Hand-over note, customer visit, solar cleaning hire

The customer hires out cleaning equipment to solar farms and roofers. They want a tracked, radio-controlled robot that washes panels with two 750 mm roller brushes and hosed water. We expect to build 150 a year.

Every week another crew has it. It gets dragged, carried by two people, stood on its side in vans and put away wet.

What they need:
- At least 1,000 m² an hour, on wet glass tilted up to 20°.
- Four hours on one charge at a mean 220 W, from a 24 V system. Crews swap the battery without tools.
- Water comes through the customer's own 12 mm hose at up to 6 bar. Use no more than 10 L/min. The hose drags with up to 100 N and hangs with 40 N, from any side. The robot must not tip or run over its hose.
- No more than 50 kg. The van rack takes 1,050 x 1,000 x 450 mm, with everything fitted.
- Module clamps stand 3 mm above the glass. Nothing hard may touch them at any brush setting.
- The tracks may load the glass with 10 kPa, averaged over their footprint.
- The driver stands up to 60 m away. The robot must stop by itself at the edge of an array, and needs an emergency stop on the machine.
- IP65 for the electrics.
- A worn roller is changed on site with hand tools in 15 minutes, without disturbing its drive.

Our shop is a general machine builder's: machining, sheet work, welding and assembly in house, with regular suppliers for castings, forgings, extrusions, plastic and rubber mouldings, printed parts, coatings, circuit boards and standard drive components.

**Design reasoning**

## What the hose and the slope ask

The hose decides the layout. I assume a 48 kg machine (471 N) with its centre of mass 18 mm behind the middle and 110 mm above the glass. Both are estimates until one is weighed.

- **Climbing 20°:** 471 x sin 20° + 100 + 40 x sin 20° = 275 N, or 138 N a track.
- **Grip:** 275 N on 480 N of normal force needs a friction coefficient of 0.57 on wet glass.
- **Speed:** 1,000 m²/h over 750 mm is 22 m/min without turns, so I aim at 30.

## Where brushes, tracks and hose go

| Choice | Taken | Alternative, and why it loses |
|---|---|---|
| Brushes | One at each end, the same unit turned half round | Both in front: about 8 kg moves 800 mm, so the centre of mass goes some 133 mm forward, to 104 mm from the front contact |
| Track | Raised pulleys at x ±177, small corner wheels on the glass at ±219 | Pulleys on the glass at ±177: at 20° the hose tips with 51 N·m against 53 of weight, too thin a margin. Out at ±219, their pads reach 284 mm, and the hood's wall is at 281 |
| Hose | Swivelling arm, 342 mm up, coupling 402 mm from its mast | Fixed inlet at the rear: the hose lies in the tracks' way in reverse |
| Body | Folded aluminium, 2 and 3 mm | Sand casting: walls of about 5 mm, against a 50 kg limit |

With the arm trailing uphill, the hose tips with 34 + 11 + 5 = 50 N·m about the rear corner wheels. The weight holds with 471 x (0.201 cos 20° - 0.110 sin 20°) = 71 N·m.

## A belt that bends round a small wheel

Each track is a T10 polyurethane belt, 70 wide and 1,150 long, with a guide rib. The pulleys have 30 teeth, the corner wheels 16. Six plain wheels carry the lower run.

The tread lies 17 mm outside the belt's pitch line. On a corner wheel it would have to become 42.5 / 25.5 = 1.67 times as long. So each EPDM pad is parted by three sipes into four blocks on a 2.5 mm sole, and only the sole bends. The sipes open by about 12 mm there.

The front pulley sits on a slide with 20 mm of slack for fitting the belt. Tensioning then leads it 6 mm forward and up at 35°, square to the line between pulley and corner wheel, so their 2.5 mm gap stays. A level 6 mm would push one 0.7 mm into the other.

## Torque at the tracks

138 N at the pulley's 47.7 mm pitch radius is 6.6 N·m. A 150 W worm gearmotor gives 9 N·m rated at 100 rpm, and 18 peak. That leaves 2.4 N·m a side for rolling and brush drag. One turn is 300 mm, so it runs at 30 m/min. On the slope a power-off brake must hold the same 6.6 N·m, or 0.22 at the motor through 30:1; its rating is still to be asked of the supplier. Two 6004 bearings in a turned housing take the belt's pull, so the gearbox doesn't.

## Brushes that lift, wear and come off

Each hood hangs on two arms that pivot 305 mm from the roller. A clamp bolt in a slot sets them within ±4.1°: bristles from 20 mm deep to 24 mm clear. At the lower stop the end plates are, as drawn, still 5 mm above the glass.

A 120 W gearmotor drives each roller through a 1:1 toothed belt with 3 N·m, or 60 N at the bristle tips. At the 6 N·m peak the belt pulls 6 / 0.0159 = 377 N, 28 mm outside the outer bearing. That bends the 12 mm stub to 62 MPa. Two 6001 bearings carry it, and the roller takes none of it.

The roller is driven by pins in open slots. Nine screws free the idle end plate, and the roller slides off. Cover, belt and wiring stay.

## The mast

At the spindle's root the hose bends the post with 100 x 0.039 + 40 x 0.402 = 20 N·m. The section there, 13.9 mm outside and 7.5 inside, sees 83 MPa, to and fro. That is too near aluminium's fatigue limit once the shoulder is counted, so the post is stainless with a 1.5 mm root radius. A 3 mm channel under the lid spreads the moment.

## Materials and processes at 150 a year

| Pieces | Material | Process, and what it asks |
|---|---|---|
| Tub, lid, hatch, hoods, arms, track frames, covers | Aluminium 5052-H32, mostly 1.5 to 3 mm | Laser and folding, no tooling; inner radii equal to the sheet; seams welded or sealed where water must stay out; powder coat |
| Pulleys, wheels, collar | Acetal | Turned; tooth gaps milled from each face as far as the guide groove |
| Hubs, housings, end plates, pivot blocks | Aluminium 6061-T6 | Turned or milled; bearing seats bored |
| Shafts, axles, stubs, post | Stainless 303 | Turned |
| Idler slides, motor and wiper brackets | Stainless 304 | Laser, partly bent |
| Pads | EPDM | One press mould, worth it at 5,400 a year; flat, with straight cells for side cores |
| Spray pipes | PP, 20 mm | Sawn, drilled, fused |
| Gaskets | Closed-cell foam | Die-cut |

Bought: gearmotors, belts, rollers, strip brushes, bearings, seals, battery, motor drivers, contactor, radio, edge sensors, nozzle clamps and fittings. The control board is made to our layout.

## Wires and water

The battery feeds a 40 A fuse, a contactor and two dual motor drivers. The stop button drops the contactor and lets the track brakes close. Each brush unit has one cable to a round plug on a fixed cap, and its two edge sensors have M8 plugs there, so the unit unplugs from outside.

Water runs through valve, arm and hollow post to a tee, then to both hoods. There are 22 nozzles of 0.25 L/min at 3 bar.

## Building and servicing it

Each tub side is built on the bench with its frame, drive, idler and padded track. The floor gets its electrics, then the sides are riveted on. The finished brush units go over the track frames and are bolted at pivots and clamps. Battery and lid come last. Track tension is set from outside with a 10 mm socket and an open spanner.

## Check against the brief

- **Two 750 mm brushes, 150 a year:** met; only the pads need a mould.
- **1,000 m²/h:** 0.75 x 30 x 60 = 1,350 without turns. To be tested with them.
- **20° tilt:** tipping met, 71 against 50 N·m, if the estimated centre of mass is right. Torque is 6.6 of 9 N·m before rolling, brush drag and turning; to be tested. Grip at 0.57 to be tested; this is the main risk. A robot sliding off a roof can kill, so it needs an eye for a line to an anchor uphill, on a self-locking reel that keeps slack out of the rollers and tracks. The eye is missed: its place has to keep the line clear of hose arm and hoods on every heading, and its seat has to hold the reel's catching force, which isn't known yet.
- **24 V, four hours:** 25.9 V x 42 Ah / 220 W = 4.9 h, using the whole pack. It lasts four hours until it has aged to 880 / 1,088 = 81% of its capacity; 35 Ah would give 4.1 h and fall short after 3%. The mean draw is to be tested.
- **Battery without tools:** met; one knob, a strap and a plug.
- **Water:** 12 mm inlet met. 5.5 x √2 = 7.8 L/min at 6 bar, met. Leak test at 6 bar to do.
- **Hose clear of the tracks:** missed at the rim's ends, otherwise to be tested. Straight to the side or the rear the coupling reaches past the track or the brush, but pointing forward or toward a rear corner it ends over a hood or the front end of a track, where the hose will rest. So the lid's rim runs out over both tracks, 17 mm above the pads' top run. It ends 10 mm past their outer edge. Seen from above, it also ends 267 - 262 = 5 mm from the spray pipe with the brush at its lowest, but the pipe's top is then 185 - 123 = 62 mm lower, so a 12 mm hose that slides off the rim's end can still slip in to the track. Each end needs a guard down over the pads that clears the moving brush. The rim's free corner takes the hose's 40 N at 40 x 77 / 38 = 81 MPa, of a yield of about 190. These ends, the 29 mm slots for the two water tubes, and driving toward a slack hose, are to be tested.
- **50 kg:** 48 kg estimated, which leaves 2 kg for side feet and line eye; to be weighed.
- **Rack:** met; 929 long with the arm trailing, 900 wide, 381 high.
- **3 mm clamps:** missed at the worst fit. At the lowest setting the end plates are 5 mm up, but about 4 when the far end of the tracks climbs a clamp, and the pads' squash comes off that. So does the play of the M8 bolts in their 9 mm frame holes: 0.5 x 321 / 44 = 3.6 mm from the clamp's and 0.5 x 277 / 44 = 3.1 from the pivot's. Pivot and clamp need fitted holes, or the slot a higher lower stop.
- **10 kPa average:** met; 511 N / (2 x 439 x 70 mm) = 8.3 kPa. Under full hose pull the rear end of the tracks sees about 25 kPa on the level and 50 on a 20° climb, to be tried on a module.
- **60 m radio:** the receiver is rated for 75 m; to be tested on site.
- **Edge stop:** missed at a grip of 0.57 if the hose drags downhill; otherwise to be tested. The sensors look down 31 mm ahead of the corner wheels, 61 ms at full speed. At a grip of 0.57, stopping down 20° takes 0.5² / (2 x 9.81 x (0.57 cos 20° - sin 20°)) = 0.066 m, so the wheels pass the edge by some 35 mm. Even backing down, the weight then holds with 471 x (0.166 cos 20° - 0.110 sin 20°) = 56 N·m against 17 from the hanging hose. If the hose also drags downhill with 100 N, the same 275 N as in the climb use up that grip: the robot can't brake and goes over the edge, so the line must catch it. Braking on wet glass, with the sensors' delay and a hose that pulls downhill, and spray on the sensors, to be tested.
- **Emergency stop:** the button is there, cuts all four motors and lets the track brakes close. Downhill it stops no better than the edge stop, so it needs the line too. The yellow ground that ISO 13850 asks for behind its red head has yet to be drawn.
- **IP65:** to be tested.
- **Roller in 15 minutes:** nine screws, drive untouched; to be timed.
- **Stood on its side:** missed. At rest the tray holds the battery's 55 N at 92 MPa in its narrowest wall, but a jolt to 2 g in the van brings that to 184, of a yield of about 190, so the wall must be wider. The robot also has no feet there and would stand on the wiper's end and a 1.5 mm drive cover. Both sides need feet beyond these, astride the centre of mass; the rack leaves 50 mm each. To be worked out: what carries the upper feet, as the hoods' end plates stop at 118 mm, only 8 above the centre of mass, and how all of them clear the lifting brushes and the roller's way out.
- **Carrying:** two side handles with 120 mm clear between each one's ends. 96 mm would be tight for gloves, and a poor grip can drop it on a foot; to be tried with gloves.
- **Dragged, put away wet:** not shown. Unpowered brakes lock the tracks, so dragging loads the pads' bond in shear, which needs a drag test; corrosion where stainless meets aluminium needs a wet storage test.
- **Other weak spot:** the pads' bond to the belt needs a peel test.

## Next steps

The model that follows lacks the line eye and the side feet, and both hold up its release.

1. Line eye: settle the reel, its catching force and the eye's place, then draw and test it first.
2. Feet: settle what carries them and draw them, then weigh the robot and redo the tipping sum.
3. Also before release: brush stops, rim guards, tray wall, the stop button's yellow ground and brake torque.

design.py (build123d, millimetres) builds the pieces and their assembly, and ends with product, the parts list, where each made piece names the folder of its shop programs. Its other words: bodies: what moves as one, the first standing still; joins: how the copies of a body hold; joints: a tree, each at 0 in the pose drawn; flexible: thin and springy; stops: copies that meet at the end of a range; couples: gears, screws, belts and cables; rolls: how it runs on the floor; cables: drawn only; order: each copy with the way it comes from, and how far; show: about six seconds of the product at work; set: formed after fitting; along: threaded on before the wire is fixed; yearly: how many are made in a year; spec: the ratings, loads, sizes and flows of such a product; drives: what moves each axis. Part 1 of 4:

FILE: design.py
"""Tracked solar panel cleaning robot with two 750 mm roller brushes. x forward, y to the left, z up from the glass."""

import math
from functools import cache

from build123d import *


# Fasteners
PITCH = {3: 0.5, 4: 0.7, 5: 0.8, 6: 1, 8: 1.25}
CLEAR = {3: 3.4, 4: 4.5, 5: 5.5, 6: 6.6, 8: 9}
SPANNER = {4: 7, 5: 8, 6: 10, 8: 13, 12: 17, 16: 22, 20: 27}
BUTTON_HEAD = {3: (5.7, 1.65, 2), 4: (7.6, 2.2, 2.5), 5: (9.5, 2.75, 3), 6: (10.5, 3.3, 4), 8: (14, 4.4, 5)}  # ISO 7380: across, high, key
HEX_HEAD = {6: 4, 8: 5.3}  # ISO 4017
CAP_HEAD = {4: (7, 4, 3)}  # ISO 4762: across, high, key
LOCK_NUT = {4: (3.2, 5), 5: (4.7, 6.2), 6: (5.2, 7)}  # ISO 10511: hexagon, over all
STANDOFF_HOLE, STANDOFF_BORE = {3: 4.2, 4: 7.1, 5: 7.1}, 7  # self-clinching standoffs; those in the tub and the lid are blind
SUNK_HEAD = 17.92  # ISO 10642 M8
RIVET_HOLE, TUB_RIVET_HOLE = 4.1, 4.2
PORT, PORT_PITCH, PORT_DEPTH = 13.16, 1.337, 9  # G1/4, ISO 228
FINE_PITCH = 1.5
SPACER_THREAD, IDLER_THREAD, END_SCREW_THREAD, END_THREAD, BLOCK_THREAD = 21, 14, 12, 7.2, 10.5  # depths of blind threads
EDGE = 0.5  # lead-in on turned pieces
EDGE_BREAK = 0.3  # on the cut edges of sheet that a hand meets; it isn't drawn
SEAM, RELIEF = 0.4, 0.6  # root gap between two folded faces; how far a bend stops short of a corner; the weld metal that fills them isn't drawn

# Tub
TUB_Y, TUB_TOP, TUB_BOTTOM = 193, 179, 55
TUB_END = [(207, TUB_TOP), (231, 151), (231, 108), (205, TUB_BOTTOM)]
TUB = [(-TUB_END[0][0], TUB_TOP), *TUB_END, *[(-x, z) for x, z in TUB_END[:0:-1]]]
SIDE_T, FLOOR_T = 3, 2
LAP_GAP = 0.8  # the floor lies on the sides' bottom flanges; on the other six this gap takes the bends' scatter, the paint and the sealant
LAP = SIDE_T + LAP_GAP
SIDE_FLANGE, TOP_FLANGE, FLOOR_LIP_X, FLOOR_NOTCH = 18, 26, 180, 5.2  # the floor is notched under the sides' top flanges
RIVET_Y = 181
RIVETS = [(1, 18), (2, 21), (3, 49), (4, 65), (4, 205), (4, 345), (5, 10), (6, 22), (7, 19)]  # face of the tub, distance along it
GLAND_Y, GLAND_HOLE = (15, 25), 16.2  # front, rear; M16
BREATHER_HOLE, BREATHER_Y = 12.2, 70  # M12
STOP_Y, STOP_HOLE = -20, 16.2
SWITCH_Y, SWITCH_HOLE = -60, 20.2
AERIAL_Y, AERIAL_HOLE, EARTH_Y, EARTH_Z = 15, 16.2, 85, 115
FLOOR_Z = TUB_BOTTOM + SIDE_T + FLOOR_T

# Battery tray and deck
BATTERY, BATTERY_X, BATTERY_STEP, BATTERY_LOOP = (105, 194, 142), 79, (36, 64, 47), (80, 20, 16)
MEMBER, MEMBER_PITCH, MEMBER_BOLT_Y = (25, 330, 8), 64, 112
TRAY_T, TRAY_WALL, TRAY_PLAY, TRAY_EAR_Y, TRAY_TAB = 2, 40, 0.5, 124, 36
TRAY_Z = FLOOR_Z + MEMBER[2]
DECK, DECK_X, DECK_POST, DECK_POSTS = (206, 232, 5), -93, 12, (160, 216)
DECK_Z = FLOOR_Z - FLOOR_T + DECK_POST + DECK[2]
BOARD, BOARD_AT, BOARD_POSTS, BOARD_POST, BOARD_HOLE = (100, 90, 1.6), (-46, 52), (90, 80), 12, 3.2
BOARD_Z = DECK_Z - DECK[2] + BOARD_POST
BOARD_PLUGS = {  # keyed sockets on the board: JST series, number of pins, x, y; two are alike only where their pin-out is the same
    "supply": ("VH", 2, 32, -37), "right motor": ("XH", 6, 11, -37), "contactor": ("PH", 2, -3.5, -37), "rail": ("XH", 3, -15, -37), "receiver": ("PH", 4, -28, -37),
    "right driver": ("PH", 3, -43, -21), "switch": ("XH", 2, -43, -7), "stop": ("XH", 4, -43, 7), "left driver": ("PH", 3, -43, 21),
    "rear sensors": ("XH", 5, -27, 37), "left motor": ("XH", 6, 0, 37), "front sensors": ("XH", 5, 27, 37),
}
MODULE_FOOT, TERMINAL, TERMINAL_PITCH = 3, (8, 4), 12
MODULES = {  # length, width and height of the case, number of terminals, pitch of its two screws along y, places on the deck
    "Motor driver": (72, 70, 26, 5, 82, [(-152, 52), (-152, -52)]),
    "Contactor": (42, 42, 48, 3, 54, [(-48, -80)]),
    "Fuse holder": (20, 44, 20, 3, 56, [(-4, -46)]),
    "Branch fuses": (20, 46, 20, 4, 56, [(-25, -26)]),
    "Minus block": (18, 46, 22, 4, 56, [(-80, -28)]),
    "Radio receiver": (24, 36, 16, 2, 46, [(-98, -86)]),
}

# Lid, hatch and pedestal
LID_T, RIM, RIM_OPENING, RIM_Z = 2, (416, 388), (364, 330), 185
TRACK_GUARD = [(-262, 185), (185, 185), (185, 223), (262, 223), (262, 280), (-262, 280)]  # the rim keeps the hose off the left track, and turned half round off the right one; the slot clears a water tube
CROWN_BASE, CROWN_RUN, CROWN_CORNER, LID_TOP = (376, 342), (12, 25), 26, 215  # the side slopes lean away from the knobs
GASKET_T, GASKET_HOLE = 8, 8  # foam, squeezed to 6
LID_GASKET = [(RIM[0] + 1, RIM[1], 2), (362, 338, 4)]  # outside and inside: length, width, corner radius
KNOB_Y, KNOB_STUD, LID_SCREW_X = 182, 8, 196
CLIPS = [(-153, -KNOB_Y, 45), (-50, KNOB_Y, 0), (145, KNOB_Y, 0)]  # x, y, heading of the tube
CLIP_H = 26
HATCH, HATCH_T, HATCH_RUN, HATCH_CORNER = (152, 242), 1.5, 20, 14
HATCH_LEVELS = (3.5, 10.5, 18)  # lower edge, top of the skirt and top, over the lid
COAMING, COAMING_T, COAMING_H = (120, 212), 2, 11  # an upstand that is welded into the hatch's opening, flush with the lid's underside
HATCH_OPENING = (COAMING[0] + SEAM, COAMING[1] + SEAM, 2 * COAMING_T + SEAM / 2)  # length, width, corner radius
HATCH_FLANGE = [(*[size - 2 * HATCH_T - SEAM for size in HATCH], 1), (128, 218, 3)]  # outside and inside
HINGE_NOTCH_X, HINGE_NOTCH = 63, 10  # in the flange, for the hinge's screws and their driver
HATCH_GASKET, HATCH_GASKET_T = [(*HATCH, 2), (136, 226, 3)], 5  # foam, squeezed to 3.5
TAB, TAB_Z, TAB_HOLE = (21, 24, 3), 6, 10
HATCH_KNOB_X = BATTERY_X - HATCH[0] / 2 - TAB_HOLE
HINGE_AT, HINGE_W, HINGE_KNUCKLE, HINGE_SCREW_Y, HINGE_OPEN = (159, 0, 226), 36, 3.6, 11, 159
HINGE_T, HINGE_FOOT, HINGE_LEAF = 6.5, (16, 10), (18, 10)  # length of each leaf, and place of its screws
POST_X = -104
PEDESTAL_T, PEDESTAL_BASE, PEDESTAL_TOP, PEDESTAL_H = 1.5, 86, 68, 38
FOOT, FOOT_T, FOOT_SCREWS = (110, 112), 2, [(0, 50), (0, -50), (49, 36), (49, -36), (-49, 36), (-49, -36)]
GROMMET_HOLE, TUBE_D = 16, 10
STIFFENER, STIFFENER_T = (128, 250, 20), 3  # a channel under the mast
FITTING_H, FITTING_REACH, FITTING_D, FITTING_THREAD = 12.5, 24, 16, 7  # push-in fittings G1/4

# Hose arm: turned pieces are lists of (diameter, length)
PLATE, PLATE_T, PLATE_SCREWS, POST_THREAD = 52, 6, 38, 20
POST = [(POST_THREAD, 11), (17.6, 3), (25, 37), (28, 7), (13.9, 23.3), (13.4, 1.1), (13.9, 15.3), (13.5, 2.8), (11.7, 2), (13.5, 2.5)]
POST_BORE, POST_WIDE = 7.5, (10, 54)  # the water way, drilled wider from the foot
POST_ROOT = 1.5  # radius at the spindle's root, and the chamfer that clears it in the collar
POST_Z = LID_TOP + PEDESTAL_H + PLATE_T - POST[0][1] - POST[1][1]
COLLAR_THREAD = 24
COLLAR, COLLAR_BORE, COLLAR_Z = [(34, 13.8), (21.6, 2.5), (COLLAR_THREAD, 6.8)], 14, 303.1
HEAD, HEAD_SCREW_Z = [(35, 9), (30, 35)], 5
HEAD_BORE = [(COLLAR_THREAD, 11.7), (22.5, 2.3), (16, 12), (14, 9), (PORT, 9)]  # the bush's seat and the O-ring's bore are H7
HEAD_Z = COLLAR_Z + COLLAR[0][1]
ARM_HEADING, ARM_Z, ARM_TUBE, ARM_WALL, ARM_END = 236, 342, 25, 2.5, 345
ARM_SLOT, ARM_SLOT_AT = (48, 12), 102
ARM_WAIST, ARM_WAISTS = 23, [(50, 105), (225, 280)]  # turned down between these distances from the post
TIP, TIP_BORE, TIP_SCREW_AT = [(34, 38)], [(25.1, 18), (PORT, 20)], 9
TIP_AT = ARM_END - TIP_BORE[0][1]
VALVE_BALL, VALVE_L, VALVE_BORE = 6.5, 20, 6.5

# Tracks
TRACK_Y, TRACK_W = 235, 70
BELT_PITCH, BELT_LAND, BELT_BACK, BELT_TOOTH = 10, 0.92, 1.08, (5.3, 3.5, 2.5)  # T10, ISO 17396
LUG, LUG_W, GROOVE = (8.5, 5, 8), 13, (14, 8.5)  # a guide lug on each tooth: root, tip and height; width and depth of its groove
PAD_COUNT, PAD_L, PAD_H, PAD_WALL, PAD_SKIN, PAD_CELLS = 18, 60, 16, 5.5, (2.5, 4), 3
PAD_CELL = (PAD_L - PAD_WALL) / PAD_CELLS
PAD_NOSE, PAD_CELL_R = 2.5, 1  # the tread's ends are rounded; the cells' corners too
# Each pad is four blocks, one to a wall, that only the thin sole joins. The sole is bonded to the belt and bends with it; on a wheel the blocks
# fan out and the sipes between them open, so the tread isn't stretched. Like the gaskets, all pads are drawn as made, flat
TREAD_PITCH, TREAD_ROWS, TREAD_GROOVE = PAD_CELL, 4, 1.2
SIPE_DEPTH = PAD_SKIN[1]  # over each cell, one zigzag of the grooves goes right through the tread, from side to side
TREAD_SHIFT = TREAD_PITCH / 4  # the triangles stand off centre, so that the mould's blades for the sipes land on the cells' cores
PULLEY_X, PULLEY_Z, PULLEY_TEETH = 177, 103, 30
PULLEY_R = PULLEY_TEETH * BELT_PITCH / (2 * math.pi)
PULLEY_D, PULLEY_W, PULLEY_SCREWS = 93.6, 64, 52
GAP_W, GAP_FLANK, GAP_ROOT, GAP_TIP = 6.6, 25, 2.6, 0.8  # T10 gap: width at the rim, flank angle, radii of root and tips
HUB_D = 36
PULLEY = [(PULLEY_D, (PULLEY_W - GROOVE[0]) / 2), (PULLEY_D - 2 * GROOVE[1], GROOVE[0]), (PULLEY_D, (PULLEY_W - GROOVE[0]) / 2)]
PULLEY_BORE = [(76, 20), (66, 12), (HUB_D, 13), (76, 19)]
WHEEL_D, WHEEL_Z, WHEEL_XS = 34, 37.5, [-168, -113, -38, 38, 113, 168]  # the road wheels only roll on the lower run
CORNER_X, CORNER_TEETH, CORNER_D = 219.4, 16, 49  # the belt turns on toothed corner wheels, beyond the pulleys against the hose's pull; T10 takes 12 teeth or more
CORNER_R = CORNER_TEETH * BELT_PITCH / (2 * math.pi)
CORNER_Z = WHEEL_Z - WHEEL_D / 2 - BELT_TOOTH[2] - BELT_LAND + CORNER_R
CORNER_WHEEL = [(CORNER_D, PULLEY[0][1]), (CORNER_D - 2 * GROOVE[1], GROOVE[0]), (CORNER_D, PULLEY[0][1])]
CORNER_BORE = [(27.92, 8.2), (23, PULLEY_W - 16.4), (27.92, 8.2)]  # two 6001, pressed into the acetal, with room for it to grow when warm
FRAME_T, FRAME_Y, FRAME_TOP, FRAME_LIP = 3, 274, 108, 18
FRAME_END, FRAME_END_Z = 231, (54, 24)
FRAME = [(-114, FRAME_TOP), (81, FRAME_TOP), (135, 54), *[(s * FRAME_END, z) for s in (1, -1) for z in FRAME_END_Z[::s]], (-132, 52), (-114, 70)]
BETWEEN_WALLS = FRAME_Y - TUB_Y - 2 * FRAME_T - 0.3  # goes into the coated channel, whose walls the bolts then draw in
FRAME_HOLES, FRAME_HOLE_XS = [(245, 8.5), (258, 5.5)], (-80, -16, 48)
WHEEL = [(20, 6.5), (WHEEL_D, PULLEY[0][1]), (WHEEL_D - 2 * (GROOVE[1] - BELT_TOOTH[2]), GROOVE[0]), (WHEEL_D, PULLEY[0][1]), (20, 3.5)]
WHEEL_BORE, WHEEL_AXLE, SPACER_FLATS = 12, [(11.85, BETWEEN_WALLS)], 17
CORNER_SEAT = TRACK_Y - PULLEY_W / 2 - TUB_Y - FRAME_T + 8  # from the frame's inner wall to the first bearing's shoulder
CORNER_AXLE = [(12.01, CORNER_SEAT), (15, PULLEY_W - 16), (12.01, BETWEEN_WALLS - CORNER_SEAT - PULLEY_W + 16)]  # bearing seats 12 m5

# Track drive and idler
GEARBOX_R, GEARBOX_W, GEARBOX_SCREWS, WORM_OFFSET, WORM_WHEEL, MOTOR_TAIL = 37, 68, 62, 30, (40, 16), 199
HOUSING, HOUSING_BORE = [(49.9, SIDE_T), (74, 6), (50, 28.5)], [(42, 29), (33, 1.5), (35, 7)]  # two 6004 and a 20 x 35 x 7 seal
HOUSING_Y, HOUSING_HOLE = TUB_Y - SIDE_T, 50.2
DRIVE_SHAFT, DRIVE_SHAFT_Y = [(13.97, 54), (20.01, 13), (25, 5), (20.01, 22), (16.97, 31.8)], 135  # bearing seats 20 k5
KEY, KEY_DEPTH, DRIVE_KEYS = (5, 22), 3, [(27, 13.97), (110, 16.97)]  # DIN 6885; place along the shaft, diameter there
HUB_FLANGE = (64, 6)
DRIVE_HUB, DRIVE_HUB_BORE, KEYWAY_TO = [HUB_FLANGE, (HUB_D - 0.05, 26)], 17, 10.8
BEARING_SEAT = 27.98  # 28 N7
IDLER_HUB, IDLER_HUB_BORE = [(HUB_D, 21), *DRIVE_HUB], [(BEARING_SEAT, 7), (23, 39), (BEARING_SEAT, 7)]  # two 6902
HUB_WASHER, END_WASHER = (6.6, 22, 2), (6.4, 18, 1.6)  # ISO 7094, ISO 7093
IDLER_AXLE = [(30, 5.5), (18, 1.5), (15, 53.2)]
SLIDE_T, SLIDE_Z, SLIDE_TAIL, SLIDE_H, SLIDE_SCREWS = 8, 126, 30, 28, (64, 104)
SLIDE_SLACK, SLIDE_TAKE_UP, SLIDE_CLIMB = 20, 6, 35  # travel back and level to fit the belt, forward to tension it
SLIDE_NOSE, SLIDE_CHIN, SLIDE_CORNER = 26, 23, 14  # ahead of the idler's axis and under it: well inside the belt's teeth
SLIDE_LUG, SLIDE_LUG_X = (8, 20, 28), 40
NUT_BAR, NUT_BAR_THREAD = (110, 20, 25), 14
JACK_BLOCK, JACK_X, JACK_Y, JACK_SCREWS, JACK_THREAD, JACK_L = (25, 15, 26), 2, 221, 13, 10.3, 60

# Carrying handles
BRACKET_T, BRACKET_X, BRACKET_TAB, BRACKET_SCREWS, BRACKET_SCREW_Z = 3, 118, 56, (-78, 0, 78), 56
BRACKET = [(FRAME_Y + BRACKET_T, 63), (FRAME_Y + BRACKET_T, 43), (297, 43), (318, 69), (346, 53)]  # y, z
BRACKET_EAR, BRACKET_SHELF = 64, 338  # the ears carry the handle; between them the shelf stays low, for the fingers
HANDLE_SCREW_X, HANDLE_AT, HANDLE_H, HANDLE_TUBE, HANDLE_GRIP = 100, 18, 28, 20, 60

# Brush arms
PIVOT_X, PIVOT_Z, CLAMP_REACH = 31, 80, 44
LIFT = (-4.1, 4.1)  # the bristles from 20 mm deep on the glass to 24 mm clear of it
BLOCK_T, BLOCK_SCREWS, BUSH = 19, 20, (14, 16, 15)
BLOCK = [(-14.5, -15), (-14.5, 15), (16, 15), (CLAMP_REACH + 12, 12), (CLAMP_REACH + 12, -12), (16, -15)]
BLOCK_R, CLAMP_SLOT = 4, (14.4, 8.4)
CLAMP_WASHER = (8.4, 16, 4)  # stands the clamp bolt's head proud of the arm
ARM_T, ARM_FLANGE = 3, 18
ARM_Y = FRAME_Y + BLOCK_T + ARM_T
WINDOW, WINDOW_AT = (50, 28), (46, -1)
TENON, TENON_X, TENON_H = (11, 2 * (WINDOW_AT[1] + WINDOW[1] / 2 - 0.1), 1), 29.5, 2.5  # on the block, under the window's coated upper edge
SLEEVE, SLEEVE_BORE = [(BUSH[0] - 0.05, BLOCK_T + ARM_T + 0.2)], 8.3

# Brush units, measured from the middle of the roller's axis; the drive is at -y
BRUSH_X, BRUSH_Z, BRUSH_L = 336, 52, 750
BRUSH_D, BRUSH_ROWS, CORE_D, CORE_BORE = 100, 30, 40, 25
HOOD_L, HOOD_T, HOOD_TOP = 820, 2, 68
HOOD = [(-55, 0), (-55, 55), (-40, HOOD_TOP), (40, HOOD_TOP), (49, 37), (71, 37), (77, 28), (77, 3)]
ARM_REACH = BRUSH_X + HOOD[0][0] - PIVOT_X
ARM = [(-21, -18), (-21, 17), (2, 32), (ARM_REACH, 24), (ARM_REACH, -23), (-5, -33)]  # from the pivot
END_T, END_FOOT = 12, [(16, -24), (-18, -24)]
END_Y = HOOD_L / 2 - END_T
RIB_T, RIB_Z, RIB_BORE = 4, 20, BRUSH_D + 6  # an arch in the hood behind each arm
HOOD_SCREWS = [(0, 15), (0, 37), (1, 10), (2, 15), (2, 63), (3, 16), (4, 9.5), (5, 5.4), (6, 13)]  # face of the hood, distance along it
CURTAIN_AT, CURTAIN_TIP = 12, -38
STRIP_SCREWS, STRIP_PITCH, STRIP_AT, STRIP_L, STRIP_TIP = 9, 92, 19, 794, (55, -39)
STRIP_HOLE = 4.8  # ISO 273 coarse, for the scatter of the bought holders' long rows of threads; under the screws' heads
WIPER_L, WIPER_T, WIPER_X, WIPER_Z, WIPER_TIP = 900, 3, 127, (-1, 20), -41
WIPER_HOLE_Z, WIPER_RIVETS = 10.5, (-437, -415, 415, 437)
HANGER_Y, HANGER_RIVETS, HANGER_AT = 242, 38, [(4, 13.5), (5, 5.4)]
HANGER_T, HANGER_W, HANGER_FROM, HANGER_Z, HANGER_SCREWS, WIPER_TRAVEL = 2, 50, 55, (27, 0), 30, 8  # the wiper's brackets
PILOT, PILOT_RELIEF = (33, 2.2), (22, 2.5)  # recesses in the end plates
BEARING_BLOCK, BEARING_BLOCK_BORE = [(52, 10), (PILOT[0] - 0.05, 2)], [(23, 4), (28.02, 8)]  # a 6001 slides in, 28 H7
STUB_SPACER = (12.1, 16, 5)  # between the drive stub's two 6001, which take the belt's pull
DRIVE_BLOCK, DRIVE_BLOCK_BORE = [(36, 11), *BEARING_BLOCK], [(23, 2), (28.02, 16 + STUB_SPACER[2])]
BEARING_SCREWS, BEARING_FLATS = 42, 40
SEAL_SEAT = 22  # 12 x 22 x 7 seal
STUB_Y, PIN_AT, PIN_D, PIN_L = 338, 27, 5, 32
DOG_SLOT, ROLLER_FLOAT = (5.2, 34), 1  # the pins drive the roller in open slots of its tube
IDLE_STUB = [(24.9, 40), (15, 14), (12.01, 8)]  # bearing seat 12 m5
DRIVE_STUB = [(24, 21), (24.9, 12), (15, 8), (12.01, 32), (11.97, 31)]  # the roller sits on a short land about the pin, and passes no moment
SMALL_KEY, SMALL_KEY_DEPTH, STUB_KEY_AT = (4, 16), 2.5, 94
SPROCKET_TEETH, SPROCKET_PITCH, SPROCKET_HUB, SPROCKET_FACE, BELT_Y, MOTOR_Z = 20, 5, 8, 20, 424, 110  # HTD 5M
MOUNT_T, MOUNT_Y, MOUNT_WALL, MOUNT_EAR, MOUNT_BOLTS = 4, (399, 285), 26, 404, (40, 64)
MOTOR_SCREWS, MOTOR_PILOT, MOTOR_TRAVEL, BRUSH_MOTOR_L = 45, 26, 4, 132
MOUNT_UPRIGHT = [(-30, HOOD_TOP), (-30, 126), (-16, 141), (16, 141), (30, 126), (30, HOOD_TOP)]
COVER_T, COVER_Y, COVER_SCREW_Z = 1.5, (446, 211), 86
COVER_SCREW_YS = {1: (397, 303), -1: (397, 345)}  # outer wall; inner wall
COVER_HALF = [(24.5, 148), (40, 131), (40, HOOD_TOP + 0.3), (28, -6), (13, -22)]
COVER = [*[(-x, z) for x, z in COVER_HALF[2::-1]], *COVER_HALF, *[(-x, z) for x, z in COVER_HALF[:2:-1]]]
SOCKET_Z, SOCKET_HOLE = 124, 20.2
M8_ZS, M8_HOLE = (82, 101), 10.2  # two sockets for the edge sensors, M8 A to IEC 61076-2-104
M8_THREAD, M8_TAIL = (10, 0.75), 12  # the socket's thread in the panel and its length
M8_RING, M8_RING_Z = [(8, 6.5), (10, 4.5)], -3.5  # the plug's threaded ring, and its end over the panel
M8_BODY, M8_BEND, M8_ARM = 11, 15.5, 24  # the angled plug: across, its bend over the panel, its arm
CAP_T, CAP_PLAY, CAP_FOOT, CAP_SCREWS = 3, 0.3, 28, (44, 19)

# Edge sensors: one in each brush arm, ahead of its track and outside it, away from roller and jets; measured from the pivot
SENSOR, SENSOR_HOLES, SENSOR_AT = (11, 31, 20), 25.4, (219, -4)
SENSOR_T, SENSOR_W, SENSOR_Y, SENSOR_SKIRT = 2, 36, 281, 18
LEAD_D, LEAD_Z = 3.5, 34  # their leads run along the hood's inner wall, this far over the roller's axis
LEAD_CLIP, LEAD_CLIP_YS = (12, 4.5), [(-245,), (240, 110, -20, -140)]  # from the drive end; from the idle end

# Spray pipes: PP-R 20 x 3.4, DIN 8077
PIPE_D, PIPE_WALL, PIPE_H, TEE_STOP, TEE_BRANCH, CAP_DEPTH = 20, 3.4, 22, 12, 30, 15
PIPES = {  # place on the hood, half length, y of the tee and of the nozzle clamps
    "Outer": ((4, 15), 373, 145, (-340, -204, -68, 68, 204, 340)),
    "Inner": ((1, 10), 316, 212, (-277, -140, 0, 140, 277)),
}
NOZZLE_L, NOZZLE_LEAN, PIPE_HOLE = 11, 15, 3  # the jets lean back, so that the outer ones pass between roller and strip brush
CLAMP_W, CLAMP_EAR = 13, 16.5

UP = (Align.CENTER, Align.CENTER, Align.MIN)
DOWN = (Align.CENTER, Align.CENTER, Align.MAX)
FLIP = Rot(180, 0, 0)
SIDES = (1, -1)


# ---------------------------------------------------------------- features that many pieces share


def at(point, axis=(0, 0, 1), across=None):
    """A place whose z points along axis."""
    axis = Vector(axis).normalized()
    across = Vector(across or ((1, 0, 0) if abs(axis.X) < 0.9 else (0, 1, 0)))
    return Location(Plane(point, across - axis * axis.dot(across), axis))


def up(z):
    return Pos(0, 0, z)


def ring_of(circle, count=4, first=45):
    return [Rot(0, 0, first + k * 360 / count) * Pos(circle / 2, 0, 0) for k in range(count)]


def corners(dx, dy):
    return [Pos(i * dx / 2, j * dy / 2, 0) for i in SIDES for j in SIDES]


def on_face(section, face, along, y=0):
    """A place on one face of a section that runs clockwise in x and z; its z points out of that face."""
    (x0, z0), (x1, z1) = section[face], section[(face + 1) % len(section)]
    way = Vector(x1 - x0, 0, z1 - z0).normalized()
    return at(Vector(x0, y, z0) + way * along, (-way.Z, 0, way.X), way)


def inset(points, by):
    """A clockwise outline with each edge moved inward by its own distance."""
    lines = []
    for (x0, y0), (x1, y1), d in zip(points, [*points[1:], points[0]], by):
        length = math.hypot(x1 - x0, y1 - y0)
        a, b = (y1 - y0) / length, (x0 - x1) / length
        lines.append((a, b, a * x0 + b * y0 + d))
    return [((c * e - b * f) / (a * e - b * d), (a * f - c * d) / (a * e - b * d)) for (a, b, c), (d, e, f) in zip([lines[-1], *lines], lines)]


def outline(points, plane=Plane.XY, radius=0):
    with BuildSketch(plane) as sketch:
        with BuildLine():
            Polyline(*points, close=True)
        make_face()
        if radius:
            fillet(sketch.vertices(), radius)
    return sketch.sketch


def rod(places, d, length, mode=Mode.ADD):
    """A cylinder that stands on each place."""
    with Locations(*places):
        Cylinder(d / 2, length, align=UP, mode=mode)


def holes(places, d, depth):
    """A hole down from each place."""
    rod([p * up(-depth) for p in places], d, depth + 0.5, Mode.SUBTRACT)


def tapped(places, d, depth, pitch=None):
    """A blind thread down from each place, with three pitches of drilled hole and the drill's point under it."""
    pitch = pitch or PITCH[d]
    core, floor = (d - pitch) / 2, -depth - 3 * pitch
    half = outline([(0, 0), (d / 2, 0), (d / 2, -depth), (core, -depth), (core, floor), (0, floor - 0.6 * core)], Plane.XZ)
    for p in places:
        revolve(p * half, Axis(p.position, Plane(p).z_dir), mode=Mode.SUBTRACT)


def prism(across_flats, z0, z1, mode=Mode.ADD, place=Location()):
    with BuildSketch(Plane(place).offset(z0)) as hexagon:
        RegularPolygon(across_flats / 2, 6, major_radius=False)
    extrude(hexagon.sketch, amount=z1 - z0, mode=mode)


def length(steps):
    return sum(step[1] for step in steps)


def profile(steps, inside=False):
    """The (radius, z) corners of a stepped shaft or bore, with a lead-in at each end and on each shoulder; grooves stay sharp."""
    s, points, z = -1 if inside else 1, [], 0
    sizes = [-math.inf, *[s * d / 2 for d, _ in steps], -math.inf]
    for k, (d, long) in enumerate(steps, 1):
        groove = [0 < j <= len(steps) and sizes[j - 1] > sizes[j] < sizes[j + 1] for j in (k - 1, k + 1)]
        first, last = [sizes[k] - sizes[j] >= 2 * EDGE and long > 3 * EDGE and not (sharp and not inside) for j, sharp in zip((k - 1, k + 1), groove)]
        points += [(d / 2 - s * EDGE, z), (d / 2, z + EDGE)] if first else [(d / 2, z)]
        z += long
        points += [(d / 2, z - EDGE), (d / 2 - s * EDGE, z)] if last else [(d / 2, z)]
    return points


def turned(steps, bore=None):
    """Half the section of a turned piece along z; bore is a list of steps or one diameter."""
    bore = [(bore, length(steps))] if isinstance(bore, (int, float)) else bore
    inner = profile(bore, True) if bore else [(0, 0), (0, length(steps))]
    return outline([*profile(steps), *inner[::-1]], Plane.XZ)


def keyseat(place, key, depth):
    """A round-ended keyway along the place's x, down from it."""
    with BuildSketch(Plane(place)) as slot:
        SlotOverall(key[1], key[0])
    extrude(slot.sketch, amount=-depth, mode=Mode.SUBTRACT)


def on_shaft(z, d):
    """A place on the +x side of a shaft along z."""
    return at((d / 2, 0, z), (1, 0, 0), (0, 0, 1))


def folded(t, faces, parents):
    """Sheet of thickness t and inner bend radius t. faces: the corners of its outer faces, anticlockwise from outside.
    parents: for each face after the first, the face that it is bent from. Other faces that share an edge meet in a seam."""
    faces = [[Vector(p) for p in face] for face in faces]
    rims = [list(zip(face, [*face[1:], face[0]])) for face in faces]
    normals = [sum((a.cross(b) for a, b in rim), Vector()).normalized() for rim in rims]
    folds = {frozenset(pair) for pair in enumerate(parents, 1)}
    solids, bends = [], {}
    for i, (rim, normal) in enumerate(zip(rims, normals)):
        setbacks, bent = [], {}
        for k, (a, b) in enumerate(rim):
            way, setback = (b - a).normalized(), 0
            for j, other in enumerate(rims):
                for c, d in other if j != i else []:
                    if (c - a).cross(way).length + (d - a).cross(way).length < 1e-4 and min((c - a).dot(way), (b - a).length) - max((d - a).dot(way), 0) > 1:
                        angle = normal.get_angle(normals[j])
                        convex = normal.cross(normals[j]).dot(way) > 0
                        setback = t * math.tan(math.radians(angle / 2))
                        if frozenset((i, j)) in folds:
                            setback *= 2 if convex else 1
                            bent[k, j] = (angle, convex)
                        else:
                            setback += SEAM / 2
            setbacks.append(setback)
        plane = Plane(rim[0][0], rim[0][1] - rim[0][0], -normal)
        flat = inset([tuple(plane.to_local_coords(a))[:2] for a, _ in rim], setbacks)
        points = [plane.from_local_coords(p) for p in flat]
        solids.append(Solid.extrude(Face(Wire.make_polygon(points)), normal * -t))
        for (k, j), how in bent.items():
            a, b = points[k], points[(k + 1) % len(points)]
            first, last = [(b - a).normalized() * RELIEF * any(n == (k + step) % len(points) for n, _ in bent) for step in (-1, 1)]
            bends[i, j] = (a + first, b - last, *how)
    for child, parent in enumerate(parents, 1):
        (a, b, angle, convex), (c, d, *_) = bends[parent, child], bends[child, parent]
        way, normal = (b - a).normalized(), normals[parent]
        a, b = a + way * max((d - a).dot(way), 0), a + way * min((c - a).dot(way), (b - a).length)
        axis = Axis(a - normal * 2 * t, way) if convex else Axis(a + normal * t, -way)
        solids.append(Solid.revolve(Face(Wire.make_polygon([a, b, b - normal * t, a - normal * t])), angle, axis))
    return solids[0].fuse(*solids[1:], tol=1e-4).clean()


def runs(section, y0, y1):
    """The faces of a section that runs clockwise in x and z, from y0 to y1."""
    return [[(x0, y0, z0), (x1, y0, z1), (x1, y1, z1), (x0, y1, z0)] for (x0, z0), (x1, z1) in zip(section, section[1:])]


def wall(section, y, side=1):
    """A clockwise outline in x and z as a face at y that looks toward +y or -y."""
    return [(x, y, z) for x, z in section[::side]]


def flange(face, k, way, trim=0):
    """The face that stands on edge k of another and reaches along way."""
    a, b, way = Vector(face[k]), Vector(face[(k + 1) % len(face)]), Vector(way)
    a, b = a + (b - a).normalized() * trim, b - (b - a).normalized() * trim
    return [b, a, a + way, b + way]


def level(size, z):
    """A level rectangle, anticlockwise from above."""
    return [(i * size[0] / 2, j * size[1] / 2, z) for i, j in ((1, -1), (1, 1), (-1, 1), (-1, -1))]


def crown(size, z0, z1, run, corner):
    """A flat top with cut corners, its four slopes and its four corner facets; run is in x and in y."""
    base, full = level(size, z0), [Vector(p) for p in level((size[0] - 2 * run[0], size[1] - 2 * run[1]), z1)]
    top = [p + (full[(k + step) % 4] - p).normalized() * corner for k, p in enumerate(full) for step in (-1, 1)]
    slopes = [[top[(2 * k + 2) % 8], top[2 * k + 1], base[k], base[(k + 1) % 4]] for k in range(4)]
    return [top, *slopes, *[[top[2 * k + 1], top[2 * k], base[k]] for k in range(4)]]


# ---------------------------------------------------------------- the belt's path

RUN = (PULLEY_X - CORNER_X, PULLEY_Z - CORNER_Z)
RAMP = math.atan2(RUN[1], RUN[0]) - math.asin((PULLEY_R - CORNER_R) / math.hypot(*RUN))
RAMP_L = math.sqrt(math.hypot(*RUN) ** 2 - (PULLEY_R - CORNER_R) ** 2)
PARTS = [PULLEY_X, PULLEY_R * (math.pi - RAMP), RAMP_L, CORNER_R * RAMP, CORNER_X]  # top run, pulley, ramp, corner wheel, lower run
BREAKS = [sum(PARTS[:k]) for k in range(1, 6)]
BELT_L = 2 * BREAKS[-1]
BELT_TEETH = round(BELT_L / BELT_PITCH)
PAD_PITCH = BELT_L / PAD_COUNT


def on_belt(s, h):
    """x and z of the point that lies s forward along the pitch line from the middle of the top run, and h outside it."""
    if s < 0 or s > BREAKS[4]:
        x, z = on_belt(-s if s < 0 else BELT_L - s, h)
        return -x, z
    if s <= BREAKS[0]:
        return s, PULLEY_Z + PULLEY_R + h
    if s <= BREAKS[2]:
        turn, on = (min(s, BREAKS[1]) - BREAKS[0]) / PULLEY_R, max(s - BREAKS[1], 0)
        return PULLEY_X + (PULLEY_R + h) * math.sin(turn) + on * math.cos(turn), PULLEY_Z + (PULLEY_R + h) * math.cos(turn) - on * math.sin(turn)
    turn = math.pi - RAMP + (min(s, BREAKS[3]) - BREAKS[2]) / CORNER_R
    return CORNER_X + (CORNER_R + h) * math.sin(turn) - max(s - BREAKS[3], 0), CORNER_Z + (CORNER_R + h) * math.cos(turn)


def belt_loop(h):
    """The face inside the belt's lines and arcs at h, in x and z."""
    stops, edges = sorted(s * b for b in BREAKS for s in SIDES), []
    for a, b in zip(stops, stops[1:]):
        p, m, q = [Vector(x, 0, z) for x, z in (on_belt(s, h) for s in (a, (a + b) / 2, b))]
        edges.append(Edge.make_line(p, q) if (m - (p + q) / 2).length < 1e-6 else Edge.make_three_point_arc(p, m, q))
    return Face(Wire(edges))


def pad_place(k):
    """The middle of the tread of pad k, counted from the middle of the top run; its sole is tangent to the belt's back."""
    sole, tread = [Vector(x, 0, z) for x, z in (on_belt(k * PAD_PITCH, BELT_BACK + h) for h in (0, PAD_H))]
    return at(tread, tread - sole, Vector(0, 1, 0).cross(tread - sole))


# ---------------------------------------------------------------- holes that two pieces, or a piece and its screws, share

FLOOR_PLY = inset(TUB, [0, *[LAP] * 3, SIDE_T, *[LAP] * 3])
FLOOR = [(FLOOR_LIP_X, TUB_TOP), *FLOOR_PLY[1:], FLOOR_PLY[0], (-FLOOR_LIP_X, TUB_TOP)]
END_RIVETS, BOTTOM_RIVETS = [{s: [on_face(TUB, face, along, s * RIVET_Y) for face, along in RIVETS if (face == 4) == bottom] for s in SIDES} for bottom in (False, True)]
FLOOR_RIVETS = [p * up(-depth) for places, depth in ((END_RIVETS, LAP), (BOTTOM_RIVETS, SIDE_T)) for s in SIDES for p in places[s]]
GLANDS = [on_face(TUB, 1, 18, GLAND_Y[0]) * up(-LAP), on_face(TUB, 7, 19, GLAND_Y[1]) * up(-LAP)]
STOP = on_face(TUB, 7, 19, STOP_Y) * up(-LAP)
SWITCH = on_face(TUB, 6, 22, SWITCH_Y) * up(-LAP)
AERIAL = on_face(TUB, 2, 20, AERIAL_Y) * up(-LAP)
BREATHER = on_face(TUB, 6, 22, BREATHER_Y) * up(-LAP)
EARTH = on_face(TUB, 2, TUB_END[1][1] - EARTH_Z, EARTH_Y) * up(-LAP)
MEMBER_BOLTS = [Pos(BATTERY_X, 0, 0) * p for p in corners(MEMBER_PITCH, 2 * MEMBER_BOLT_Y)]
DECK_SCREWS = [Pos(DECK_X, 0, 0) * p for p in corners(*DECK_POSTS)]
BOARD_SCREWS = [Pos(*BOARD_AT, 0) * p for p in corners(*BOARD_POSTS)]
MODULE_SCREWS = [Pos(x, y + s * pitch / 2, 0) for *_, pitch, places in MODULES.values() for x, y in places for s in SIDES]
LID_KNOBS, LID_SCREWS = [Pos(0, s * KNOB_Y, 0) for s in SIDES], [Pos(s * LID_SCREW_X, 0, 0) for s in SIDES]
CLIP_FEET = [Pos(x, y, 0) * Rot(0, 0, heading) for x, y, heading in CLIPS]
HATCH_SLOPE = math.degrees(math.atan2(HATCH_LEVELS[2] - HATCH_LEVELS[1], HATCH_RUN))
HATCH_PLACE = Pos(BATTERY_X, 0, LID_TOP)
LEAF = Pos(BATTERY_X + HATCH[0] / 2, 0, LID_TOP + HATCH_LEVELS[1]) * Rot(0, HATCH_SLOPE, 0)  # on the front slope's lower edge
LEAF_SCREWS = [LEAF * Pos(-HINGE_LEAF[1], s * HINGE_SCREW_Y, 0) for s in SIDES]
FOOT_HINGE_SCREWS = [Pos(HINGE_AT[0] + HINGE_FOOT[1], s * HINGE_SCREW_Y, LID_TOP) for s in SIDES]
PEDESTAL_LEAN = math.degrees(math.atan2((PEDESTAL_BASE - PEDESTAL_TOP) / 2, PEDESTAL_H - FOOT_T))
TUBE_Z = POST_Z - FITTING_H
GROMMETS = [at((0, s * (PEDESTAL_TOP / 2 + (LID_TOP + PEDESTAL_H - TUBE_Z) * math.tan(math.radians(PEDESTAL_LEAN))), TUBE_Z - LID_TOP), (0, s, math.tan(math.radians(PEDESTAL_LEAN)))) for s in SIDES]
SPACERS = [(s * (PIVOT_X + reach), PIVOT_Z) for s in SIDES for reach in (0, CLAMP_REACH)]
TOOTH_PHASE = (BELT_L / BELT_TEETH * (math.floor(PULLEY_X / BELT_PITCH) + 1.5) - PULLEY_X) / PULLEY_R
DRIVES = [at((-PULLEY_X, 0, PULLEY_Z), (0, s, 0), (-math.sin(TOOTH_PHASE), 0, math.cos(TOOTH_PHASE))) for s in SIDES]  # z runs outward from the middle
IDLERS = [at((PULLEY_X, 0, PULLEY_Z), (0, s, 0), (math.sin(TOOTH_PHASE), 0, math.cos(TOOTH_PHASE))) for s in SIDES]
CORNER_PHASE = math.pi - RAMP + (BELT_L / BELT_TEETH * (math.ceil(BREAKS[2] / BELT_PITCH) + 0.5) - BREAKS[2]) / CORNER_R
CORNER_AXES = [at((i * CORNER_X, 0, CORNER_Z), (0, s, 0), (i * math.sin(CORNER_PHASE), 0, math.cos(CORNER_PHASE))) for s in SIDES for i in SIDES]
AXLE_HOLES = [*[(x, WHEEL_Z) for x in WHEEL_XS], *[(s * CORNER_X, CORNER_Z) for s in SIDES]]
HANDLE_FACE = Rot(0, 0, 90) * on_face(BRACKET, 3, HANDLE_AT) * Rot(0, 0, -90)
END_SCREWS = [on_face(HOOD, face, along) for face, along in HOOD_SCREWS]
STRIP_YS = [(k - STRIP_SCREWS // 2) * STRIP_PITCH for k in range(STRIP_SCREWS)]
CURTAIN_SCREWS = [on_face(HOOD, 0, CURTAIN_AT, y) for y in STRIP_YS]
WIPER_FIXINGS = [at((WIPER_X, y, WIPER_HOLE_Z), (-1, 0, 0)) for y in WIPER_RIVETS]
HANGERS = [Pos(0, s * HANGER_Y, 0) for s in SIDES]
HANGER_SLOTS = [at((WIPER_X, s * HANGER_SCREWS / 2, WIPER_HOLE_Z), (1, 0, 0)) for s in SIDES]
WIPER_SCREWS = [hanger * slot for hanger in HANGERS for slot in HANGER_SLOTS]
STRIP_FIXINGS = [on_face(HOOD, 6, STRIP_AT, y) for y in STRIP_YS]
HANGER_FIXINGS = [on_face(HOOD, face, along, s * HANGER_RIVETS / 2) for face, along in HANGER_AT for s in SIDES]
CAP_FIXINGS = [Pos(s * CAP_SCREWS[0] / 2, -COVER_Y[1] - CAP_SCREWS[1], HOOD_TOP) for s in SIDES]
M8_FIXINGS = [at((0, -COVER_Y[1], z), (0, 1, 0), (-1, 0, 0)) for z in M8_ZS]
JACK_FIXINGS = [Pos(s * JACK_SCREWS / 2, 0, 0) for s in SIDES]
MOUNT_FIXINGS = [Pos(0, -sum(MOUNT_Y) / 2, HOOD_TOP) * p for p in corners(*MOUNT_BOLTS)]
NOZZLES = [on_face(HOOD, *place, y) for place, _, _, clamps in PIPES.values() for y in clamps]
HEAD_SCREW = on_shaft(HEAD_SCREW_Z, HEAD[0][0])
MOTOR = at((0, MOUNT_T - MOUNT_Y[0], MOTOR_Z), (0, -1, 0))
COVER_SCREWS = [at((s * COVER_HALF[1][0], -y, COVER_SCREW_Z), (s, 0, 0)) for s in SIDES for y in COVER_SCREW_YS[s]]


def side(s, x, y, z):
    """A place on the left (1) or right (-1) side; its z points outward."""
    return at((x, s * y, z), (0, s, 0))


def pipe_span(kind, long):
    _, half, tee, _ = PIPES[kind]
    return (-half, tee - TEE_STOP) if long else (tee + TEE_STOP, half)


def nozzle_holes(kind, long):
    """Where a length of pipe that lies along its own z opens into its clamps."""
    y0, y1 = pipe_span(kind, long)
    return [at((-PIPE_D / 2, 0, y - y0), (-1, 0, 0)) for y in PIPES[kind][3] if y0 < y < y1]


# ---------------------------------------------------------------- tub, lid and hatch


@cache
def make_tub_floor():
    faces = runs(FLOOR, -TUB_Y + 2 * SIDE_T, TUB_Y - 2 * SIDE_T)
    lips = runs(FLOOR, -TUB_Y + TOP_FLANGE + SEAM, TUB_Y - TOP_FLANGE - SEAM)
    top, other_top = [Vector(p) for p in lips[1][::3]]
    slope = (Vector(lips[1][1]) - top).normalized() * FLOOR_NOTCH
    front = [top, top + slope, Vector(faces[1][0]) + slope, *map(Vector, faces[1][1:3]), Vector(faces[1][3]) + slope, other_top + slope, other_top]
    with BuildPart() as floor:
        add(folded(FLOOR_T, [lips[0], front, *faces[2:-2], [p.rotate(Axis.Z, 180) for p in front], lips[-1]], range(len(faces) - 1)))
        holes(FLOOR_RIVETS, TUB_RIVET_HOLE, FLOOR_T)  # drilled through the sides' holes
        for places, d in ((GLANDS, GLAND_HOLE), ([STOP], STOP_HOLE), ([SWITCH], SWITCH_HOLE), ([AERIAL], AERIAL_HOLE), ([BREATHER], BREATHER_HOLE), ([EARTH], CLEAR[4])):
            holes(places, d, FLOOR_T)
        holes([up(TUB_TOP) * p for p in LID_SCREWS], STANDOFF_HOLE[5], FLOOR_T)
        holes([up(FLOOR_Z) * p for p in DECK_SCREWS], STANDOFF_HOLE[4], FLOOR_T)
        holes([up(FLOOR_Z) * p for p in MEMBER_BOLTS], CLEAR[5], FLOOR_T)
    return floor.part

@cache
def make_left_tub_side():
    """Its flanges run the whole way round, and the corners between them are welded shut; the top one carries the lid's gasket."""
    plate = wall(TUB, TUB_Y)
    flanges = [flange(plate, k, (0, -(SIDE_FLANGE if k else TOP_FLANGE), 0)) for k in range(len(TUB))]
    axle = side(1, -PULLEY_X, TUB_Y, PULLEY_Z)
    with BuildPart() as part:
        add(folded(SIDE_T, [plate, *flanges], [0] * len(flanges)))
        holes([*END_RIVETS[1], *BOTTOM_RIVETS[1]], TUB_RIVET_HOLE, SIDE_T)
        holes([up(TUB_TOP) * LID_KNOBS[0]], STANDOFF_HOLE[5], SIDE_T)
        holes([axle], HOUSING_HOLE, SIDE_T)
        holes([*[axle * p for p in ring_of(GEARBOX_SCREWS)], *[side(1, x, TUB_Y, SLIDE_Z) for x in SLIDE_SCREWS]], CLEAR[6], SIDE_T)
        holes([side(1, x, TUB_Y, z) for x, z in SPACERS], CLEAR[8], SIDE_T)
    return part.part


@cache
def make_right_tub_side():
    return mirror(make_left_tub_side(), Plane.XZ)


@cache
def make_cross_member():
    with BuildPart() as member:
        Box(*MEMBER, align=UP)
        holes([Pos(0, s * MEMBER_BOLT_Y, MEMBER[2]) for s in SIDES], CLEAR[5], MEMBER[2])
    return member.part


@cache
def make_battery_tray():
    x, y = [size / 2 + TRAY_PLAY + TRAY_T for size in BATTERY[:2]]
    half = [(x, -TRAY_EAR_Y), (x, TRAY_EAR_Y), (TRAY_TAB / 2 + 3, TRAY_EAR_Y), (TRAY_TAB / 2 + 3, y), (-TRAY_TAB / 2 - 3, y), (-TRAY_TAB / 2 - 3, TRAY_EAR_Y)]
    base = [(a, b, 0) for a, b in [*half, *[(-a, -b) for a, b in half]][::-1]]
    walls = [flange(base, k, (0, 0, TRAY_WALL), trim) for k, trim in ((4, 0), (10, 0), (1, 3), (7, 3))]
    with BuildPart() as tray:
        add(folded(TRAY_T, [base, *walls], [0] * 4))
        holes([up(TRAY_T) * p for p in corners(MEMBER_PITCH, 2 * MEMBER_BOLT_Y)], CLEAR[5], TRAY_T)
    return tray.part


@cache
def make_deck():
    top = Pos(-DECK_X, 0, DECK[2])
    with BuildPart() as deck:
        with BuildSketch():
            RectangleRounded(*DECK[:2], 6)
        extrude(amount=DECK[2])
        holes([top * p for p in DECK_SCREWS], CLEAR[4], DECK[2])
        holes([top * p for p in BOARD_SCREWS], STANDOFF_HOLE[3], DECK[2])
        holes([top * p for p in MODULE_SCREWS], 4, DECK[2])
    return deck.part


@cache
def make_control_board():
    with BuildPart() as board:
        Box(*BOARD, align=UP)
        holes([up(BOARD[2]) * p for p in corners(*BOARD_POSTS)], BOARD_HOLE, BOARD[2])
    return board.part


@cache
def make_lid_gasket():
    with BuildPart() as gasket:
        with BuildSketch():
            RectangleRounded(*LID_GASKET[0])
            RectangleRounded(*LID_GASKET[1], mode=Mode.SUBTRACT)
            with Locations(*LID_KNOBS, *LID_SCREWS, *CLIP_FEET):
                Circle(GASKET_HOLE / 2, mode=Mode.SUBTRACT)
        extrude(amount=GASKET_T)
    return gasket.part


@cache
def make_lid_rim():
    with BuildPart() as rim:
        with BuildSketch():
            RectangleRounded(*RIM, 2)
            for s in SIDES:
                add(outline([(s * x, s * y) for x, y in TRACK_GUARD], radius=6))
            RectangleRounded(*RIM_OPENING, 3, mode=Mode.SUBTRACT)
        extrude(amount=LID_T)
        holes([up(LID_T) * p for p in (*LID_KNOBS, *LID_SCREWS)], CLEAR[5], LID_T)
        holes([up(LID_T) * p for p in CLIP_FEET], CLEAR[4], LID_T)
    return rim.part


@cache
def make_lid_crown():
    """Stands on z = 0, the rim's top. The seams between its facets are welded and ground."""
    high = LID_TOP - RIM_Z - LID_T
    lift = LID_T * CROWN_RUN[1] / math.hypot(CROWN_RUN[1], high - 1)
    with BuildPart() as lid:
        add(folded(LID_T, crown(CROWN_BASE, lift, high, CROWN_RUN, CROWN_CORNER), [0] * 8))
        with BuildSketch(Plane.XY.offset(high)):
            with Locations((BATTERY_X, 0)):
                RectangleRounded(*HATCH_OPENING)
        extrude(amount=-LID_T, mode=Mode.SUBTRACT)
        holes([*[Pos(POST_X + x, y, high) for x, y in FOOT_SCREWS], *[up(high - LID_TOP) * p for p in FOOT_HINGE_SCREWS]], CLEAR[4], LID_T)
        holes([Pos(HATCH_KNOB_X, 0, high)], STANDOFF_HOLE[5], LID_T)
    return lid.part


@cache
def make_lid_stiffener():
    """Hangs under z = 0, the crown's inner face, and leads the mast's moment out to the crown's folds."""
    web = level(STIFFENER, 0)
    with BuildPart() as stiffener:
        add(folded(STIFFENER_T, [web, *[flange(web, k, (0, 0, -STIFFENER[2])) for k in (0, 2)]], [0, 0]))
        holes([Pos(x, y, 0) for x, y in FOOT_SCREWS], CLEAR[4], STIFFENER_T)
    return stiffener.part


@cache
def make_hatch():
    """Stands over z = 0, the lid's top. The seams between its facets are welded and ground."""
    low, skirt, top = HATCH_LEVELS
    faces = crown(HATCH, skirt, top, (HATCH_RUN, HATCH_RUN), HATCH_CORNER)
    with BuildPart() as hatch:
        add(folded(HATCH_T, [*faces, *[flange(slope, 2, (0, 0, low - skirt)) for slope in faces[1:5]]], [*[0] * 8, 1, 2, 3, 4]))
        holes([HATCH_PLACE.inverse() * p for p in LEAF_SCREWS], CLEAR[4], HATCH_T)
    return hatch.part


@cache
def make_hatch_coaming():
    """Half the upstand round the opening, which keeps water on the lid off the battery; z = 0 is the lid's underside."""
    x, y = COAMING[0] / 2, COAMING[1] / 2
    plan = [(0, -y), (x, -y), (x, y), (0, y)]
    first, back, last = [[(*a, 0), (*b, 0), (*b, COAMING_H), (*a, COAMING_H)] for a, b in zip(plan, plan[1:])]
    with BuildPart() as coaming:
        add(folded(COAMING_T, [back, first, last], [0, 0]))
    return coaming.part


@cache
def make_hatch_flange():
    """Welded into the skirt, flush with its lower edge; the gasket is glued under it."""
    with BuildPart() as ring:
        with BuildSketch():
            RectangleRounded(*HATCH_FLANGE[0])
            RectangleRounded(*HATCH_FLANGE[1], mode=Mode.SUBTRACT)
            with Locations(*[(HINGE_NOTCH_X, s * HINGE_SCREW_Y) for s in SIDES]):
                Circle(HINGE_NOTCH / 2, mode=Mode.SUBTRACT)
        extrude(amount=HATCH_T)
    return ring.part


@cache
def make_hatch_tab():
    with BuildPart() as tab:
        with BuildSketch() as plan:
            Rectangle(*TAB[:2], align=(Align.MAX, Align.CENTER))
            fillet(plan.vertices().group_by(Axis.X)[0], 8)
        extrude(amount=TAB[2])
        holes([Pos(-TAB_HOLE, 0, TAB[2])], CLEAR[5], TAB[2])
    return tab.part


@cache
def make_hatch_gasket():
    with BuildPart() as gasket:
        with BuildSketch():
            RectangleRounded(*HATCH_GASKET[0])
            RectangleRounded(*HATCH_GASKET[1], mode=Mode.SUBTRACT)
        extrude(amount=HATCH_GASKET_T)
    return gasket.part


# ---------------------------------------------------------------- pedestal and hose arm


@cache
def make_pedestal():
    """Stands over z = 0, the lid's top. Its four corners are welded and ground."""
    lift = PEDESTAL_T * math.sin(math.radians(PEDESTAL_LEAN))
    top, base = level((PEDESTAL_TOP,) * 2, PEDESTAL_H), level((PEDESTAL_BASE - 2 * lift * math.tan(math.radians(PEDESTAL_LEAN)),) * 2, FOOT_T + lift)
    with BuildPart() as pedestal:
        add(folded(PEDESTAL_T, [top, *[[top[(k + 1) % 4], top[k], base[k], base[(k + 1) % 4]] for k in range(4)]], [0] * 4))
        holes([up(PEDESTAL_H)], POST_THREAD + 0.5, PEDESTAL_T)
        holes([up(PEDESTAL_H) * p for p in corners(PLATE_SCREWS, PLATE_SCREWS)], CLEAR[4], PEDESTAL_T)
        holes(GROMMETS, GROMMET_HOLE, PEDESTAL_T + 0.5)
    return pedestal.part


@cache
def make_pedestal_foot():
    with BuildPart() as foot:
        with BuildSketch():
            RectangleRounded(*FOOT, 8)
            RectangleRounded(PEDESTAL_BASE - 8, PEDESTAL_BASE - 8, 3, mode=Mode.SUBTRACT)
        extrude(amount=FOOT_T)
        holes([Pos(x, y, FOOT_T) for x, y in FOOT_SCREWS], CLEAR[4], FOOT_T)
    return foot.part


@cache
def make_post_plate():
    with BuildPart() as plate:
        with BuildSketch():
            RectangleRounded(PLATE, PLATE, 7)
        extrude(amount=PLATE_T)
        holes([up(PLATE_T)], POST_THREAD + 0.3, PLATE_T)
        holes([up(PLATE_T) * p for p in corners(PLATE_SCREWS, PLATE_SCREWS)], 4, PLATE_T)
    return plate.part


@cache
def make_post():
    """The rotary union's hollow spindle, with grooves for a circlip and an O-ring."""
    with BuildPart() as post:
        revolve(turned(POST, POST_BORE))
        fillet(post.edges().filter_by(GeomType.CIRCLE).filter_by_position(Axis.Z, length(POST[:4]) - EDGE / 2, length(POST[:4]) + EDGE / 2).sort_by(SortBy.RADIUS)[0], POST_ROOT)
        wide, deep = POST_WIDE[0] / 2, POST_WIDE[1]
        revolve(outline([(0, 0), (wide, 0), (wide, deep), (0, deep + 0.6 * wide)], Plane.XZ), mode=Mode.SUBTRACT)
        tapped([FLIP], PORT, PORT_DEPTH, PORT_PITCH)
    return post.part


@cache
def make_collar():
    """The head's lower bush, which the circlip holds down."""
    with BuildPart() as collar:
        revolve(turned(COLLAR, COLLAR_BORE))
        Cone(COLLAR_BORE / 2 + POST_ROOT, COLLAR_BORE / 2, POST_ROOT, align=UP, mode=Mode.SUBTRACT)
    return collar.part


@cache
def make_head():
    """Its bores and threads are finished after the arm is welded on."""
    with BuildPart() as head:
        revolve(turned(HEAD, HEAD_BORE))
        holes([HEAD_SCREW], 4, (HEAD[0][0] - COLLAR_THREAD) / 2 + 1)
    return head.part


@cache
def make_arm_tube():
    """Along x from the post's axis; coped to the head, with two waists, and a slot on top for the water tube."""
    with BuildPart() as tube:
        with BuildSketch(Plane.YZ):
            Circle(ARM_TUBE / 2)
            Circle(ARM_TUBE / 2 - ARM_WALL, mode=Mode.SUBTRACT)
        extrude(amount=ARM_END)
        for start, end in ARM_WAISTS:
            high, low = ARM_TUBE / 2, ARM_WAIST / 2
            revolve(outline([(start, high), (start + 2 * (high - low), low), (end - 2 * (high - low), low), (end, high)]), Axis.X, mode=Mode.SUBTRACT)
        Cylinder(HEAD[1][0] / 2, 2 * ARM_TUBE, mode=Mode.SUBTRACT)
        with BuildSketch():
            with Locations((ARM_SLOT_AT, 0)):
                SlotOverall(*ARM_SLOT)
        extrude(amount=ARM_TUBE, mode=Mode.SUBTRACT)
        holes([at((TIP_AT + TIP_SCREW_AT, ARM_TUBE / 2, 0), (0, 1, 0))], CLEAR[4], 2 * ARM_WALL)
    return tube.part


@cache
def make_arm_tip():
    with BuildPart() as tip:
        revolve(turned(TIP, TIP_BORE))
        holes([on_shaft(TIP_SCREW_AT, TIP[0][0])], 4, 6)
    return tip.part
